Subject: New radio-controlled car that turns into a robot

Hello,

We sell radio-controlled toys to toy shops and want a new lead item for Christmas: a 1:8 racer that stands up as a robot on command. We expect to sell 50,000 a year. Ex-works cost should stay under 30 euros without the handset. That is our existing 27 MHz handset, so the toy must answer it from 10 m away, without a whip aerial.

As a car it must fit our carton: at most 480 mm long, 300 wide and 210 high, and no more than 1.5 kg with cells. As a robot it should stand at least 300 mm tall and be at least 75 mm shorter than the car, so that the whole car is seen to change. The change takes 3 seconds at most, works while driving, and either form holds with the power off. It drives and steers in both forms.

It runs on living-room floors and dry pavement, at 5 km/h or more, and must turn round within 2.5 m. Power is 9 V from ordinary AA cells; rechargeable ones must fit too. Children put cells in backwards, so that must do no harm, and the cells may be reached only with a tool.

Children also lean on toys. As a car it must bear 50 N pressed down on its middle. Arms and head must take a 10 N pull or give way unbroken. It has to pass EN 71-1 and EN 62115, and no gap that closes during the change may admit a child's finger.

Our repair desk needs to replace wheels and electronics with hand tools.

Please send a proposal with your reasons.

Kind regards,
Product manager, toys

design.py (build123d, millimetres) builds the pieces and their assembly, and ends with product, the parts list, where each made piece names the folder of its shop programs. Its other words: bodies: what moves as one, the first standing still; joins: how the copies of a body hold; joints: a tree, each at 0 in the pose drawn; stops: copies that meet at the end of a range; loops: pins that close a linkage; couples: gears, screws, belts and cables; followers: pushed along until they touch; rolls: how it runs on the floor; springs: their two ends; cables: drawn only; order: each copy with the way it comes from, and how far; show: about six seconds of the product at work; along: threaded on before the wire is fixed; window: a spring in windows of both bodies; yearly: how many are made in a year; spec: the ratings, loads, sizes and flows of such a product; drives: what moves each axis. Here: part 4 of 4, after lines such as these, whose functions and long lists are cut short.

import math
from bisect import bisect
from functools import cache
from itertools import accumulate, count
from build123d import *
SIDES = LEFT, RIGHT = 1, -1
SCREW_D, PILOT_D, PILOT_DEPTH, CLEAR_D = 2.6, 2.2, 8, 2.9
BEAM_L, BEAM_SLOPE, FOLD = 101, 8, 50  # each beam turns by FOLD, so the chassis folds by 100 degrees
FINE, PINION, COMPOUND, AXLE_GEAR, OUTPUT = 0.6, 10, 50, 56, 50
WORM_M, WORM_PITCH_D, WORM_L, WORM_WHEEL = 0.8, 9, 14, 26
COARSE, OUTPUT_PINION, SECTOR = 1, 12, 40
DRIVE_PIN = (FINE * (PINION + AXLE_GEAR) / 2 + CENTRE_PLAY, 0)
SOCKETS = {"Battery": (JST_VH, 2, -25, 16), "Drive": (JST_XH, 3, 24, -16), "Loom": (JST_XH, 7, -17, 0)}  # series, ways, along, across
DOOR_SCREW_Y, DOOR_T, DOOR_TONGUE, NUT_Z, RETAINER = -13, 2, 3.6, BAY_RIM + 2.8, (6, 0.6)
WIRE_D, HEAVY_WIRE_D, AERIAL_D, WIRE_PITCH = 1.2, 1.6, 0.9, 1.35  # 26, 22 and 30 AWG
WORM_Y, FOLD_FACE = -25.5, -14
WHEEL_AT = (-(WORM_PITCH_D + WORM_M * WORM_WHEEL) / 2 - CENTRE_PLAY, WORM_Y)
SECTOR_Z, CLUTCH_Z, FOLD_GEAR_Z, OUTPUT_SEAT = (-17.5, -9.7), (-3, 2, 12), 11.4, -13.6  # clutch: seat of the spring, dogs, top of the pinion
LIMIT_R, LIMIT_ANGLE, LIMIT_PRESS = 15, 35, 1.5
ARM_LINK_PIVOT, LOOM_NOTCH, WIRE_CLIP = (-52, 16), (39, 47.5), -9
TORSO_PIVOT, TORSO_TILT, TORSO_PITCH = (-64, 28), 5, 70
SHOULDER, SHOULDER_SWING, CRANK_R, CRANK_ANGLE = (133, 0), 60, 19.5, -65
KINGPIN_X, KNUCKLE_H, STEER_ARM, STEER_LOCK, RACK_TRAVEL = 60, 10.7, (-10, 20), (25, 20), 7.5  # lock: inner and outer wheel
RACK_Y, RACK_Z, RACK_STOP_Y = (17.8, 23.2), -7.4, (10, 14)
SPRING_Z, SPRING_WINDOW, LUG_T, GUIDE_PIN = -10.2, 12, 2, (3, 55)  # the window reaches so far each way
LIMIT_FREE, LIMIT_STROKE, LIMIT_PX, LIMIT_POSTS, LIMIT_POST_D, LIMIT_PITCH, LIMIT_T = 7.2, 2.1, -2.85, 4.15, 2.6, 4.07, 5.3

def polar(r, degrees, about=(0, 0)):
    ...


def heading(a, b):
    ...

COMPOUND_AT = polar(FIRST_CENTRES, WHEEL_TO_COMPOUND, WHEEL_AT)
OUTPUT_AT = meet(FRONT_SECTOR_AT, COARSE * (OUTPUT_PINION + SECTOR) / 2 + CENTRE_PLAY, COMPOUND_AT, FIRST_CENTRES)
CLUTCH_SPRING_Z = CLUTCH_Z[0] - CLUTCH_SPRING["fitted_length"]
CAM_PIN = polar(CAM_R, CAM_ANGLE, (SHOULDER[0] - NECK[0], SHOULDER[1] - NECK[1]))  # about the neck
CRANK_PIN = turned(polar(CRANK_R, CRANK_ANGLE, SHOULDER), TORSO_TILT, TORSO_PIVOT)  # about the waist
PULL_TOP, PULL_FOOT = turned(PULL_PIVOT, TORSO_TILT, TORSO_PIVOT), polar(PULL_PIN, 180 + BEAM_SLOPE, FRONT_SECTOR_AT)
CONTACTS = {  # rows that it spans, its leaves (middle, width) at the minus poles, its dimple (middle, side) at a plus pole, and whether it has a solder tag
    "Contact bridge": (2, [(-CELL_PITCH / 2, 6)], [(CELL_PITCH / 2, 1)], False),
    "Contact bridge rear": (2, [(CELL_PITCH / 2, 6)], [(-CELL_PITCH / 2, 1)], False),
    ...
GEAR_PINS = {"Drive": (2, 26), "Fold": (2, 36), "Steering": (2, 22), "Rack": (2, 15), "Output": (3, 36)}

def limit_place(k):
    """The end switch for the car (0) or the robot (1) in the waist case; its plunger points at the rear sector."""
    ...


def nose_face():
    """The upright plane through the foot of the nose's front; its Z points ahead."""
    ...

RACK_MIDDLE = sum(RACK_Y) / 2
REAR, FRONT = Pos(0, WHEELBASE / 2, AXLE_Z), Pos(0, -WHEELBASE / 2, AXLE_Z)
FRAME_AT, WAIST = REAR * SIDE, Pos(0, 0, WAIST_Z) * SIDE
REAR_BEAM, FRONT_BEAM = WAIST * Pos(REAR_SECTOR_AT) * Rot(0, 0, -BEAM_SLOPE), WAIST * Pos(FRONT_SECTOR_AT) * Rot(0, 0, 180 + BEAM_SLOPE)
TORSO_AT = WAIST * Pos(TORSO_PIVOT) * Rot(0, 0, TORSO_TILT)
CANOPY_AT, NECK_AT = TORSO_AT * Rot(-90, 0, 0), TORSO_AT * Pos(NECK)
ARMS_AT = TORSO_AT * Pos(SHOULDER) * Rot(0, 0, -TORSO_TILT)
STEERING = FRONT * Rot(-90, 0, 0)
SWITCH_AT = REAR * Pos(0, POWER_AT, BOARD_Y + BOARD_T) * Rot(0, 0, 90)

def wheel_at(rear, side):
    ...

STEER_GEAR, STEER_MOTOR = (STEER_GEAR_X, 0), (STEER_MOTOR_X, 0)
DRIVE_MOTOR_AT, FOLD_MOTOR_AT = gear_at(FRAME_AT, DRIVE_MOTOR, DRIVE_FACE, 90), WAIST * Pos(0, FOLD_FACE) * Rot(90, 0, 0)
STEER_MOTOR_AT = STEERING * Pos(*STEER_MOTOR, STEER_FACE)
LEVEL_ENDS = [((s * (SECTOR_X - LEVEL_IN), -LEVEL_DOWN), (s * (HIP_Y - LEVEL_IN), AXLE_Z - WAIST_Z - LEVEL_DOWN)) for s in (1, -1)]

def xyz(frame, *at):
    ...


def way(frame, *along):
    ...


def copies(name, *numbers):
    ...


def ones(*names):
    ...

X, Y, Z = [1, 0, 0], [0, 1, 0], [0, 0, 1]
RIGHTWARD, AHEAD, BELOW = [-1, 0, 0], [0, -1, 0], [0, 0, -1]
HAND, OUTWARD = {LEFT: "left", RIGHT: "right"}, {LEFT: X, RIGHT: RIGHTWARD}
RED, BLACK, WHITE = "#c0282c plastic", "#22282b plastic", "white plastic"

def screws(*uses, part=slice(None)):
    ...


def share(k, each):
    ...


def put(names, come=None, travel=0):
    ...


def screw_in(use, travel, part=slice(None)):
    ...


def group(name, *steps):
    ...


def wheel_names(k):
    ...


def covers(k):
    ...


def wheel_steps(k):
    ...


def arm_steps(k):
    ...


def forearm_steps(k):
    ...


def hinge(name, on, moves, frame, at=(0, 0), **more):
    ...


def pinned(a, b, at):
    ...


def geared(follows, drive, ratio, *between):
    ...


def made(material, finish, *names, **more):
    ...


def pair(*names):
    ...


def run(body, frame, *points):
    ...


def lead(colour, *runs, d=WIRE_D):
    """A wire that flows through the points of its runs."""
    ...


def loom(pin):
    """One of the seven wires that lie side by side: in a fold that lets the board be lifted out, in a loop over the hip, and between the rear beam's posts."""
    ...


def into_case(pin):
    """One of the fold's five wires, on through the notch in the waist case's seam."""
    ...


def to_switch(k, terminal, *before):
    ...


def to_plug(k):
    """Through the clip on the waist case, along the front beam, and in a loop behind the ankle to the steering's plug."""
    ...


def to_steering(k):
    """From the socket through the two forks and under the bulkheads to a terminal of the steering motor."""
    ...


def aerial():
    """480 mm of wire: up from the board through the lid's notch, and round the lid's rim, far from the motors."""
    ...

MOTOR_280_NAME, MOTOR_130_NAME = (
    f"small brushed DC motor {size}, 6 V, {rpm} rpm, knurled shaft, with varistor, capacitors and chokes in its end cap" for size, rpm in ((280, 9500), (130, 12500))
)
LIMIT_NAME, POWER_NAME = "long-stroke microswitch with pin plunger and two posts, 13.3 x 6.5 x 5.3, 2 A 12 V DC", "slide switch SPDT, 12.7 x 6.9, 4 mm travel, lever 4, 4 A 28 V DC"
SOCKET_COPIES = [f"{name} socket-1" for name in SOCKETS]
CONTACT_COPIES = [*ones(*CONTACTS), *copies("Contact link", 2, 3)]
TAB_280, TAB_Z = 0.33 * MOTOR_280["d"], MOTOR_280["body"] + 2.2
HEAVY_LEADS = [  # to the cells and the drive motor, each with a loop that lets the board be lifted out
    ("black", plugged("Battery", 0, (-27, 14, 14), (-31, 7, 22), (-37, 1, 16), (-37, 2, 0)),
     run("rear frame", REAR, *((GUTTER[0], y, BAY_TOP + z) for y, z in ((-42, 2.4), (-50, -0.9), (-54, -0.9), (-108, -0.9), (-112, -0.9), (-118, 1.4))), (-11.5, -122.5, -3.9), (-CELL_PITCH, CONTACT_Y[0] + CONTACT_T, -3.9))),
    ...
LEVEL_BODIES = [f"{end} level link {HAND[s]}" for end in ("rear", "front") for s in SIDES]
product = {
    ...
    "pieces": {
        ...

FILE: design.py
        **made("cold-heading steel C10C", "zinc steel", "Stub axle", "Hinge pin"),
        **made("stainless spring steel 301", "nickel", *CONTACTS, flexible=True),
        **made("spring steel", "steel", "Clutch spring", "Centring spring"),
        **made("FR4", "green plastic", "Board"),
        "Motor 280": {"bought": MOTOR_280_NAME, "material": "steel", "finish": "zinc steel", "grams": 41.5},
        "Motor 280 shaft": {"bought": MOTOR_280_NAME, "material": "steel", "finish": "steel", "grams": 0.3},
        "Motor 130": {"bought": MOTOR_130_NAME, "material": "steel", "finish": "zinc steel", "grams": 16.6},
        "Motor 130 shaft": {"bought": MOTOR_130_NAME, "material": "steel", "finish": "steel", "grams": 0.27},
        "End switch": {"bought": LIMIT_NAME, "material": "PBT-GF30", "finish": BLACK, "grams": 0.7},
        "End switch plunger": {"bought": LIMIT_NAME, "material": "acetal (POM)", "finish": RED, "grams": 0.01},
        "Power switch": {"bought": POWER_NAME, "material": "steel", "finish": "zinc steel", "grams": 1.5},
        "Power lever": {"bought": POWER_NAME, "material": "acetal (POM)", "finish": BLACK, "grams": 0.1},
        **{
            f"{name} socket": {"bought": f"JST {series['name']} header with crimp plug, {ways} ways, {series['amps']} A", "material": "PA6", "finish": WHITE, "grams": round(0.03 * series["plugged"] * ways, 1)}
            for name, (series, ways, _, _) in SOCKETS.items()
        },
        "Cell": {"bought": "CELL AA", "grams": 23},
        "Screw 8": {"bought": "TAPPING 2.6x8", "finish": "blackened steel"},
        "Screw 12": {"bought": "TAPPING 2.6x12", "finish": "blackened steel"},
        "Screw 25": {"bought": "TAPPING 2.6x25"},
        "Washer screw": {
            "bought": "washer-head tapping screw for plastics 2.6 x 6, head 8", "material": "steel", "finish": "blackened steel", "grams": 0.6,
            "threads": [{"male": True, "d": SCREW_D, "pitch": -1.17, "from": [0, 0, 0], "to": [0, 0, -6]}],
        },
        "Door screw": {"bought": "ISO7045 M3x8"},
        "Door nut": {"bought": "ISO4032 M3"},
        "Door retainer": {"bought": "polyamide retaining washer for M3 screws, 6 x 0.6", "material": "PA6", "finish": WHITE, "grams": 0.02},
        **{name: {"bought": "DIN6799 3.2"} for name in ("Axle clip", "Stub clip")},
        "Guide pin": {"bought": "hardened and ground steel pin 3 x 55", "material": "bearing steel 100Cr6", "finish": "steel", "grams": 3.1},
        "Steering socket": {"bought": "keyed wire-to-wire panel socket with crimp plug, 2 ways, 2.5 pitch, 3 A", "material": "PA6", "finish": BLACK, "grams": 0.8},

        **{
            f"{gear} gear pin": {"bought": f"hardened and ground steel pin {d} x {length}", "material": "bearing steel 100Cr6", "finish": "steel", "grams": round(0.0062 * d * d * length, 1)}
            for gear, (d, length) in GEAR_PINS.items()
        },
        "Torso pin": {"bought": "ISO2338 4x36"},
    },
    "bodies": {
        "rear frame": ones(*pair("Rear frame")),
        "power lever": ones("Power lever"),
        "rear axle": [*ones("Rear axle", "Axle gear"), *(name for piece in ("Axle bush", "Axle clip", "Rear rim", "Rear tyre") for name in copies(piece, 1, 2))],
        "drive gear": ["Compound gear-1"],
        "drive rotor": ["Motor 280 shaft-1", "Pinion-1"],
        "rear beam": [*ones(*pair("Rear beam"), "Rear sector", "Waist shaft", "Hinge pin"), *screws("beam", part=share(0, 2))],
        "waist": [*ones(*pair("Waist case"), "Output gear pin", "Clutch spring"), "Motor 280-2", *copies("Fold gear pin", 1, 2), *copies("End switch", 1, 2), *screws("case", "level waist", "arm link")],
        "front beam": [*ones(*pair("Front beam"), "Front sector"), "Waist shaft-2", "Hinge pin-2", *screws("beam", part=share(1, 2))],
        "output gear": ones("Output gear"),
        "fold gear": ["Compound gear-2"],
        "worm wheel": ones("Worm wheel", "Clutch pinion"),  # their dogs slip when the fold is blocked; one body
        "fold rotor": ["Motor 280 shaft-2", "Worm-1"],
        **{f"plunger {k}": [f"End switch plunger-{k}"] for k in (1, 2)},
        **{body: [f"Level link-{k}"] for k, body in enumerate(LEVEL_BODIES, 1)},
        "torso": [*ones(*pair("Torso"), "Torso pin", "Canopy", "Nose", "Nose insert"), *screws("torso", "canopy", "torso link")],
        **{f"{link.lower()} {HAND[s]}": [f"{link}-{k}"] for link in ("Torso link", "Arm link") for k, s in enumerate(SIDES, 1)},
        "arms": [  # each arm clicks round its detent when it is forced; one body
            *ones("Shoulder shaft", "Head cam", *pair("Forearm", "Fist")), *screws("arm", "forearm", "elbow"),
            *(name for piece in ("Shoulder crank", "Shoulder detent", "Upper arm cap", "Upper arm base") for name in copies(piece, 1, 2)),
        ],
        "head": [*ones(*pair("Head")), *screws("head")],
        "steering housing": [
            *ones("Steering tub", "Steering cover", "Deck", "Bumper", "Trim slide", "Centring spring", "Guide pin", "Steering gear pin", "Rack gear pin", "Motor 130", "Steering socket"),
            *screws("housing", "bumper", "deck", "trim", "level front"),
        ],
        "rack": ones("Rack"),
        "steering gear": ["Compound gear-3"],
        "rack gear": ["Compound gear-4"],
        "steering rotor": ["Motor 130 shaft-1", "Pinion-2"],
        **{f"knuckle {HAND[s]}": [f"Knuckle-{k + 1}", f"Stub axle-{k + 1}", f"Stub clip-{k + 1}", *covers(k)] for k, s in enumerate(SIDES)},
        **{f"front wheel {HAND[s]}": [f"Front rim-{k}", f"Front tyre-{k}"] for k, s in enumerate(SIDES, 1)},
    },
    "joins": [
        *([a, b, "press"] for a, b in [("Pinion-1", "Motor 280 shaft-1"), ("Worm-1", "Motor 280 shaft-2"), ("Pinion-2", "Motor 130 shaft-1")]),
        *([a, b, "press"] for a, b in [("Hinge pin-1", "Rear beam left-1"), ("Hinge pin-2", "Front beam left-1")]),
        *([f"Stub axle-{k + 1}", wheel_names(k)["guns"], "press"] for k in (0, 1)),
        *([name, "Battery box-1", "press"] for name in CONTACT_COPIES),
        *([n["tyre"], n["rim"], "press"] for n in map(wheel_names, range(4))),  # the beads are stretched on
        *([muzzle, n["guns"], "glue"] for n in map(wheel_names, range(4)) for muzzle in n["muzzles"]),
        ["Nose insert-1", "Nose-1", "glue"],
        *([f"Mudguard knob-{k}", f"Rear cover {HAND[s]}-1", "glue"] for k, s in enumerate(SIDES, 1)),
        *([name, "Board-1", "solder"] for name in ["Power switch-1", *SOCKET_COPIES]),
    ],
    "joints": [
        {"name": "power", "type": "slide", "on": "rear frame", "moves": "power lever", "at": xyz(SWITCH_AT, 0, 0, 8), "axis": Y, "range": [0, 4]},
        hinge("drive", "rear frame", "rear axle", FRAME_AT),
        hinge("drive gear", "rear frame", "drive gear", FRAME_AT, DRIVE_PIN),
        hinge("drive rotor", "rear frame", "drive rotor", DRIVE_MOTOR_AT),
        hinge("hip", "rear frame", "rear beam", REAR_BEAM, (BEAM_L, 0)),
        hinge("rear waist", "rear beam", "waist", REAR_BEAM),
        hinge("fold", "waist", "front beam", FRONT_BEAM, range=[0, FOLD]),
        hinge("ankle", "front beam", "steering housing", FRONT_BEAM, (BEAM_L, 0)),
        hinge("output gear", "waist", "output gear", WAIST, OUTPUT_AT),
        hinge("fold gear", "waist", "fold gear", WAIST, COMPOUND_AT),
        hinge("worm wheel", "waist", "worm wheel", WAIST, WHEEL_AT),
        hinge("fold rotor", "waist", "fold rotor", FOLD_MOTOR_AT),
        *(
            {"name": f"end switch {k + 1}", "type": "slide", "on": "waist", "moves": f"plunger {k + 1}", "at": xyz(WAIST * limit_place(k), LIMIT_PX, 5, LIMIT_T / 2),
             "axis": way(WAIST * limit_place(k), 0, -1, 0), "range": [LIMIT_PRESS * (k - 1), LIMIT_STROKE + LIMIT_PRESS * (k - 1)]}
            for k in (0, 1)
        ),
        *(hinge(body, "waist", body, WAIST, LEVEL_ENDS[k // 2][0]) for k, body in enumerate(LEVEL_BODIES)),
        hinge("torso", "waist", "torso", TORSO_AT),
        *(hinge(f"torso link {hand}", "torso", f"torso link {hand}", WAIST, PULL_TOP) for hand in HAND.values()),
        *(hinge(f"arm link {hand}", "waist", f"arm link {hand}", WAIST, ARM_LINK_PIVOT) for hand in HAND.values()),
        hinge("shoulders", "torso", "arms", ARMS_AT),
        hinge("neck", "torso", "head", NECK_AT),
        {"name": "steer", "type": "slide", "on": "steering housing", "moves": "rack", "at": xyz(FRONT, 0, RACK_MIDDLE, RACK_Z), "axis": X, "range": [-RACK_TRAVEL, RACK_TRAVEL]},
        hinge("steering gear", "steering housing", "steering gear", STEERING, STEER_GEAR),
        hinge("rack gear", "steering housing", "rack gear", STEERING, STEER_MOTOR),
        hinge("steering rotor", "steering housing", "steering rotor", STEER_MOTOR_AT),
        *(hinge(f"kingpin {HAND[s]}", "steering housing", f"knuckle {HAND[s]}", FRONT, (s * KINGPIN_X, 0)) for s in SIDES),
        *(hinge(f"front wheel {HAND[s]}", f"knuckle {HAND[s]}", f"front wheel {HAND[s]}", wheel_at(False, s)) for s in SIDES),
    ],
    "stops": [
        {"joint": "fold", "at": 0, "between": ["Front beam left-1", "Waist case left-1"]},
        {"joint": "fold", "at": FOLD, "between": ["Rear sector-1", "Waist case right-1"]},
        *({"joint": "steer", "at": s * RACK_TRAVEL, "between": ["Rack-1", "Steering tub-1"]} for s in SIDES),
    ],
    "loops": [
        *(pinned(body, ("rear frame", "steering housing")[k // 2], LEVEL_ENDS[k // 2][1]) for k, body in enumerate(LEVEL_BODIES)),
        *(pinned(f"torso link {hand}", "front beam", PULL_FOOT) for hand in HAND.values()),
        *(pinned(f"arm link {hand}", "arms", CRANK_PIN) for hand in HAND.values()),
        {"type": "slot", "between": ["head", "arms"], "at": xyz(NECK_AT, *CAM_PIN), "axis": X, "along": way(NECK_AT, *polar(1, heading((0, 0), CAM_PIN)))},
        *({"type": "slot", "between": ["rack", f"knuckle {HAND[s]}"], "at": xyz(FRONT, s * (KINGPIN_X + STEER_ARM[0]), STEER_ARM[1], RACK_Z + 2), "axis": Z, "along": Y} for s in SIDES),
    ],
    "couples": [
        geared("drive gear", "drive", -AXLE_GEAR / PINION, "Compound gear-1", "Axle gear-1"),
        geared("drive rotor", "drive gear", -COMPOUND / PINION, "Pinion-1", "Compound gear-1"),
        geared("rear waist", "fold", 1, "Rear sector-1", "Front sector-1"),
        geared("output gear", "fold", -SECTOR / OUTPUT_PINION, "Output gear-1", "Front sector-1"),
        geared("fold gear", "output gear", -OUTPUT / PINION, "Compound gear-2", "Output gear-1"),
        geared("worm wheel", "fold gear", -COMPOUND / PINION, "Clutch pinion-1", "Compound gear-2"),
        geared("fold rotor", "worm wheel", WORM_WHEEL, "Worm-1", "Worm wheel-1"),
        geared("rack gear", "steer", -360 / (math.pi * FINE * PINION), "Compound gear-4", "Rack-1"),
        geared("steering gear", "rack gear", -COMPOUND / PINION, "Compound gear-3", "Compound gear-4"),
        geared("steering rotor", "steering gear", -COMPOUND / PINION, "Pinion-2", "Compound gear-3"),
    ],
    "followers": [{"joint": f"end switch {k}", "between": [f"End switch plunger-{k}", "Rear sector-1"], "toward": -1} for k in (1, 2)],
    "springs": [
        {"copy": "Clutch spring-1", "from": ["worm wheel", xyz(WAIST, *WHEEL_AT, CLUTCH_Z[0])], "to": ["waist", xyz(WAIST, *WHEEL_AT, CLUTCH_SPRING_Z)]},
        {"copy": "Centring spring-1", "window": True, **{end: [body, xyz(FRONT, x, RACK_MIDDLE, SPRING_Z)] for end, body, x in zip(("from", "to"), ("steering housing", "rack"), (-SPRING_WINDOW, SPRING_WINDOW))}},
    ],
    "rolls": {"along": AHEAD, "wheels": [["front wheel left", "Front tyre-1"], ["front wheel right", "Front tyre-2"], ["drive", "Rear tyre-1", "Rear tyre-2"]], "driven_by": "drive"},
    "drives": [
        {"joint": "drive", "by": ["Motor 280-1", "Motor 280 shaft-1"], "rated": 0.045, "peak": 0.29, "speed": 1920},
        {"joint": "fold", "by": ["Motor 280-2", "Motor 280 shaft-2"], "rated": 1.1, "peak": 1.8, "speed": 22, "brake": True},  # it has no brake but its self-locking worm
        {"joint": "steer", "by": ["Motor 130-1", "Motor 130 shaft-1"], "rated": 9.7, "peak": 21.5, "speed": 60},  # 3.2 N mm an ampere through 25 : 1, at 0.45 and 1 A
    ],
    # Rails: six AA cells give 9 V and up to 4 A through F1 (holds 1.5 A, opens at 3), the power switch, which cuts all drives, and Q4, which blocks a reversed pack; a regulator makes 3.3 V, 10 mA.
    # Three MOSFET bridges pulse the motors down to 6 V at 8 kHz. Drive motor, 2.7 A at stall: the first bridge and F2 (holds 1.1 A), on the drive socket.
    # Fold motor, 0.8 A when its clutch slips: the second bridge and F3 (holds 0.5 A), loom wires 4 and 5. U2 reads this current, and backs the fold off if it rises while the robot sinks.
    # Steering motor, pulled to lock with 1 A and held there with 0.45 A by shorter pulses: the third bridge and F4 (holds 0.5 A), loom wires 6 and 7 and the steering socket.
    # End switches: inputs of U2 on loom wires 1 and 3, with ground on wire 2. Each trips 6 degrees before its stop; the motor runs on for 0.18 s, 5 degrees at most, and is braked.
    # The loom is made up with the fold motor, the end switches and both plugs, and is laid into open notches. The last wire is the aerial.
    # Hot-melt fixes the wires in the notch and clip of the waist case, and the aerial's end; it isn't drawn
    "cables": [
        *(lead(colour, *runs, d=HEAVY_WIRE_D) for colour, *runs in HEAVY_LEADS),
        lead("yellow", into_case(0), to_switch(1, 0, (42.5, -6.8, -1))),
        lead("black", into_case(1), to_switch(1, -LIMIT_PITCH, (41.5, -7.8, 4), (44.5, -9.5, -1))),
        lead("black", to_switch(1, -LIMIT_PITCH)[::-1], to_switch(0, -LIMIT_PITCH, (45.5, -2, -4), (44.5, 7, -4))),
        lead("green", into_case(2), to_switch(0, 0, (36, -3, 5), (38, 6, 5), (39, 13, 0))),
        lead("red", into_case(3), run("waist", WAIST, (33, -2, 6), (30, 10, 5), (28, 19, 2), (22, 21.2, 1), (15, 21, 1), (TAB_280, FOLD_FACE + TAB_Z, 1.2))),
        lead("blue", into_case(4), run("waist", WAIST, (32, -2, 8), (29, 10, 8), (28, 19, 6), (22, 21.2, 5.5), (12, 21.5, 5.5), (0, 21.5, 6), (-TAB_280, FOLD_FACE + TAB_Z, 1.2))),
        *(lead(colour, loom(5 + k), to_plug(k)) for k, colour in enumerate(("dark grey", "black"))),
        *(lead(colour, to_steering(k)) for k, colour in enumerate(("dark grey", "black"))),
        lead("white", aerial(), d=AERIAL_D),
    ],
    "order": [
        group("fold motor", put(["Motor 280-2", "Motor 280 shaft-2"]), put("Worm-1", BELOW, 10)),
        *(group(f"end switch {k}", put([f"End switch-{k}", f"End switch plunger-{k}"])) for k in (1, 2)),
        put("Waist case right-1"),
        put([*copies("Fold gear pin", 1, 2), "Output gear pin-1"], X, 45),
        put("Rear sector-1", X, 40), put("@end switch 1", X, 40), put("@end switch 2", X, 40), put("Front sector-1", X, 40),
        put("Output gear-1", X, 45), put("Clutch spring-1", X, 35), put("Worm wheel-1", X, 30), put("Clutch pinion-1", X, 30), put("Compound gear-2", X, 30),
        put("@fold motor", X, 35), put(copies("Waist shaft", 1, 2), X, 80), put("Waist case left-1", X, 60), *screw_in("case", 30),
        group("head", put("Head right-1"), put("Head cam-1", X, 15), put("Head left-1", X, 30), *screw_in("head", 30)),
        group("nose", put("Nose-1"), put("Nose insert-1", way(CANOPY_AT * nose_face(), 0, 0, 1), 6)),
        put("Torso pin-1", X, 45), put("Torso right-1", RIGHTWARD, 30), put("@head", X, 55), put("Shoulder shaft-1", X, 95), put("Torso left-1", X, 50), *screw_in("torso", 45),
        put("Canopy-1", way(CANOPY_AT, 0, 0, 1), 50), put("@nose", way(CANOPY_AT, 0, 0, 1), 50), *screw_in("canopy", 20),
        *(put([f"Torso link-{k}", f"Arm link-{k}"], OUTWARD[s], 25) for k, s in enumerate(SIDES, 1)), *screw_in("torso link", 20), *screw_in("arm link", 20),
        *(put(f"{beam} {HAND[s]}-1", OUTWARD[s], 50) for beam in ("Rear beam", "Front beam") for s in SIDES), *screw_in("beam", 50),
        *arm_steps(0), *arm_steps(1),
        group("drive motor", put(["Motor 280-1", "Motor 280 shaft-1"]), put("Pinion-1", X, 10)),
        group("axle", put("Rear axle-1"), put("Axle gear-1", X, 105)),
        group("battery box", put("Battery box-1"), put(CONTACT_COPIES, BELOW, 25), put("Door nut-1", Z, 10)),
        group("switch", put(["Power switch-1", "Power lever-1"])),
        group("board", put("Board-1"), put(SOCKET_COPIES, BELOW, 10), put("@switch", Z, 10)),
        group("frame left", put("Rear frame left-1"), put("Engine block left-1", X, 10), *screw_in("engine", 25, share(0, 1))),
        group(
            "rear",
            put("Rear frame right-1"), put("Engine block right-1", RIGHTWARD, 10), *screw_in("engine", 25, share(1, 1)),
            put("Drive gear pin-1", X, 15), put("@drive motor", X, 35), put("@axle", X, 110), put("Compound gear-1", X, 30),
            put("@battery box", X, 35), put("@frame left", X, 110), *screw_in("frame", 40),
        ),
        {"put": ["@rear"], "path": [[0, 0, -3], [0, 100, 0]]}, put("Hinge pin-1", X, 80),
        put("@board", Z, 50), put("Board lid-1", Z, 20), put("Tail cover-1", Z, 50), put("Wing-1", Z, 70), *screw_in("tail", 25),
        group("steering motor", put(["Motor 130-1", "Motor 130 shaft-1"]), put("Pinion-2", Y, 10)),
        group(
            "steering train",
            put("Compound gear-3"), put("Steering gear pin-1", Y, 25), put("@steering motor", AHEAD, 20), put("Compound gear-4", Y, 20), put("Rack gear pin-1", Y, 20),
        ),
        group("trim", put("Trim slide-1"), put("Centring spring-1", Z, 15), put("Guide pin-1", X, 60)),  # a gripper holds the spring squeezed until the pin is in
        group("steering cover", put("Steering cover-1"), put("Deck-1", Z, 15), *screw_in("deck", 30)),
        group(
            "front",
            put("Steering tub-1"), put("@trim", Z, 40), *screw_in("trim", 10), put("Rack-1", Z, 25),
            put(copies("Knuckle", 1, 2), Z, 25), put("@steering train", Z, 35), put("Steering socket-1", Z, 15), put("@steering cover", Z, 25), *screw_in("housing", 30),
            put("Bumper-1", Z, 50), *screw_in("bumper", 12),
        ),
        put("@front", AHEAD, 60), put("Hinge pin-2", X, 80),
        *({"put": copies("Level link", k, k + 2), "path": [[10 * s, 0, 0], [0, 0, -40]]} for k, s in enumerate(SIDES, 1)),
        *screw_in("level waist", 20), *screw_in("level rear", 20), *screw_in("level front", 20),
        *forearm_steps(0), *forearm_steps(1),
        *(put(f"Axle bush-{k}", OUTWARD[s], 50) for k, s in enumerate(SIDES, 1)),
        *(step for k in range(4) for step in wheel_steps(k)),
        *(put(f"Cell-{k}", BELOW, 25) for k in range(1, 7)),
        put("Door retainer-1", BELOW, 10), {"put": ["Battery door-1"], "path": [[0, DOOR_TONGUE + 0.2, 0], [0, 0, -12]]}, put("Door screw-1", BELOW, 12),
    ],
    "show": [
        {"move": {"drive": 400}, "seconds": 1.2},
        {"move": {"steer": RACK_TRAVEL}, "seconds": 0.4},
        {"move": {"steer": -RACK_TRAVEL}, "seconds": 0.6},
        {"move": {"steer": 0}, "seconds": 0.3},
        {"move": {"fold": FOLD}, "seconds": 2.3},
        {"move": {"drive": 800}, "seconds": 1.2},
        {"move": {"fold": 0}, "seconds": 2.3},
    ],
    "spec": {
        "grams": 1500, "volts": 9,
        "work": [
            {"drive": "fold", "by": "motor", "out": "torso", "travel": TORSO_PITCH, "newtons": 150, "rated": 1800},
            {"drive": "fold", "by": "motor", "out": "shoulders", "travel": SHOULDER_SWING, "newtons": 60, "rated": 1800},
            {"drive": "steer", "by": "motor", "out": "kingpin left", "travel": sum(STEER_LOCK), "newtons": 50, "rated": 21.5},
        ],
    },
}
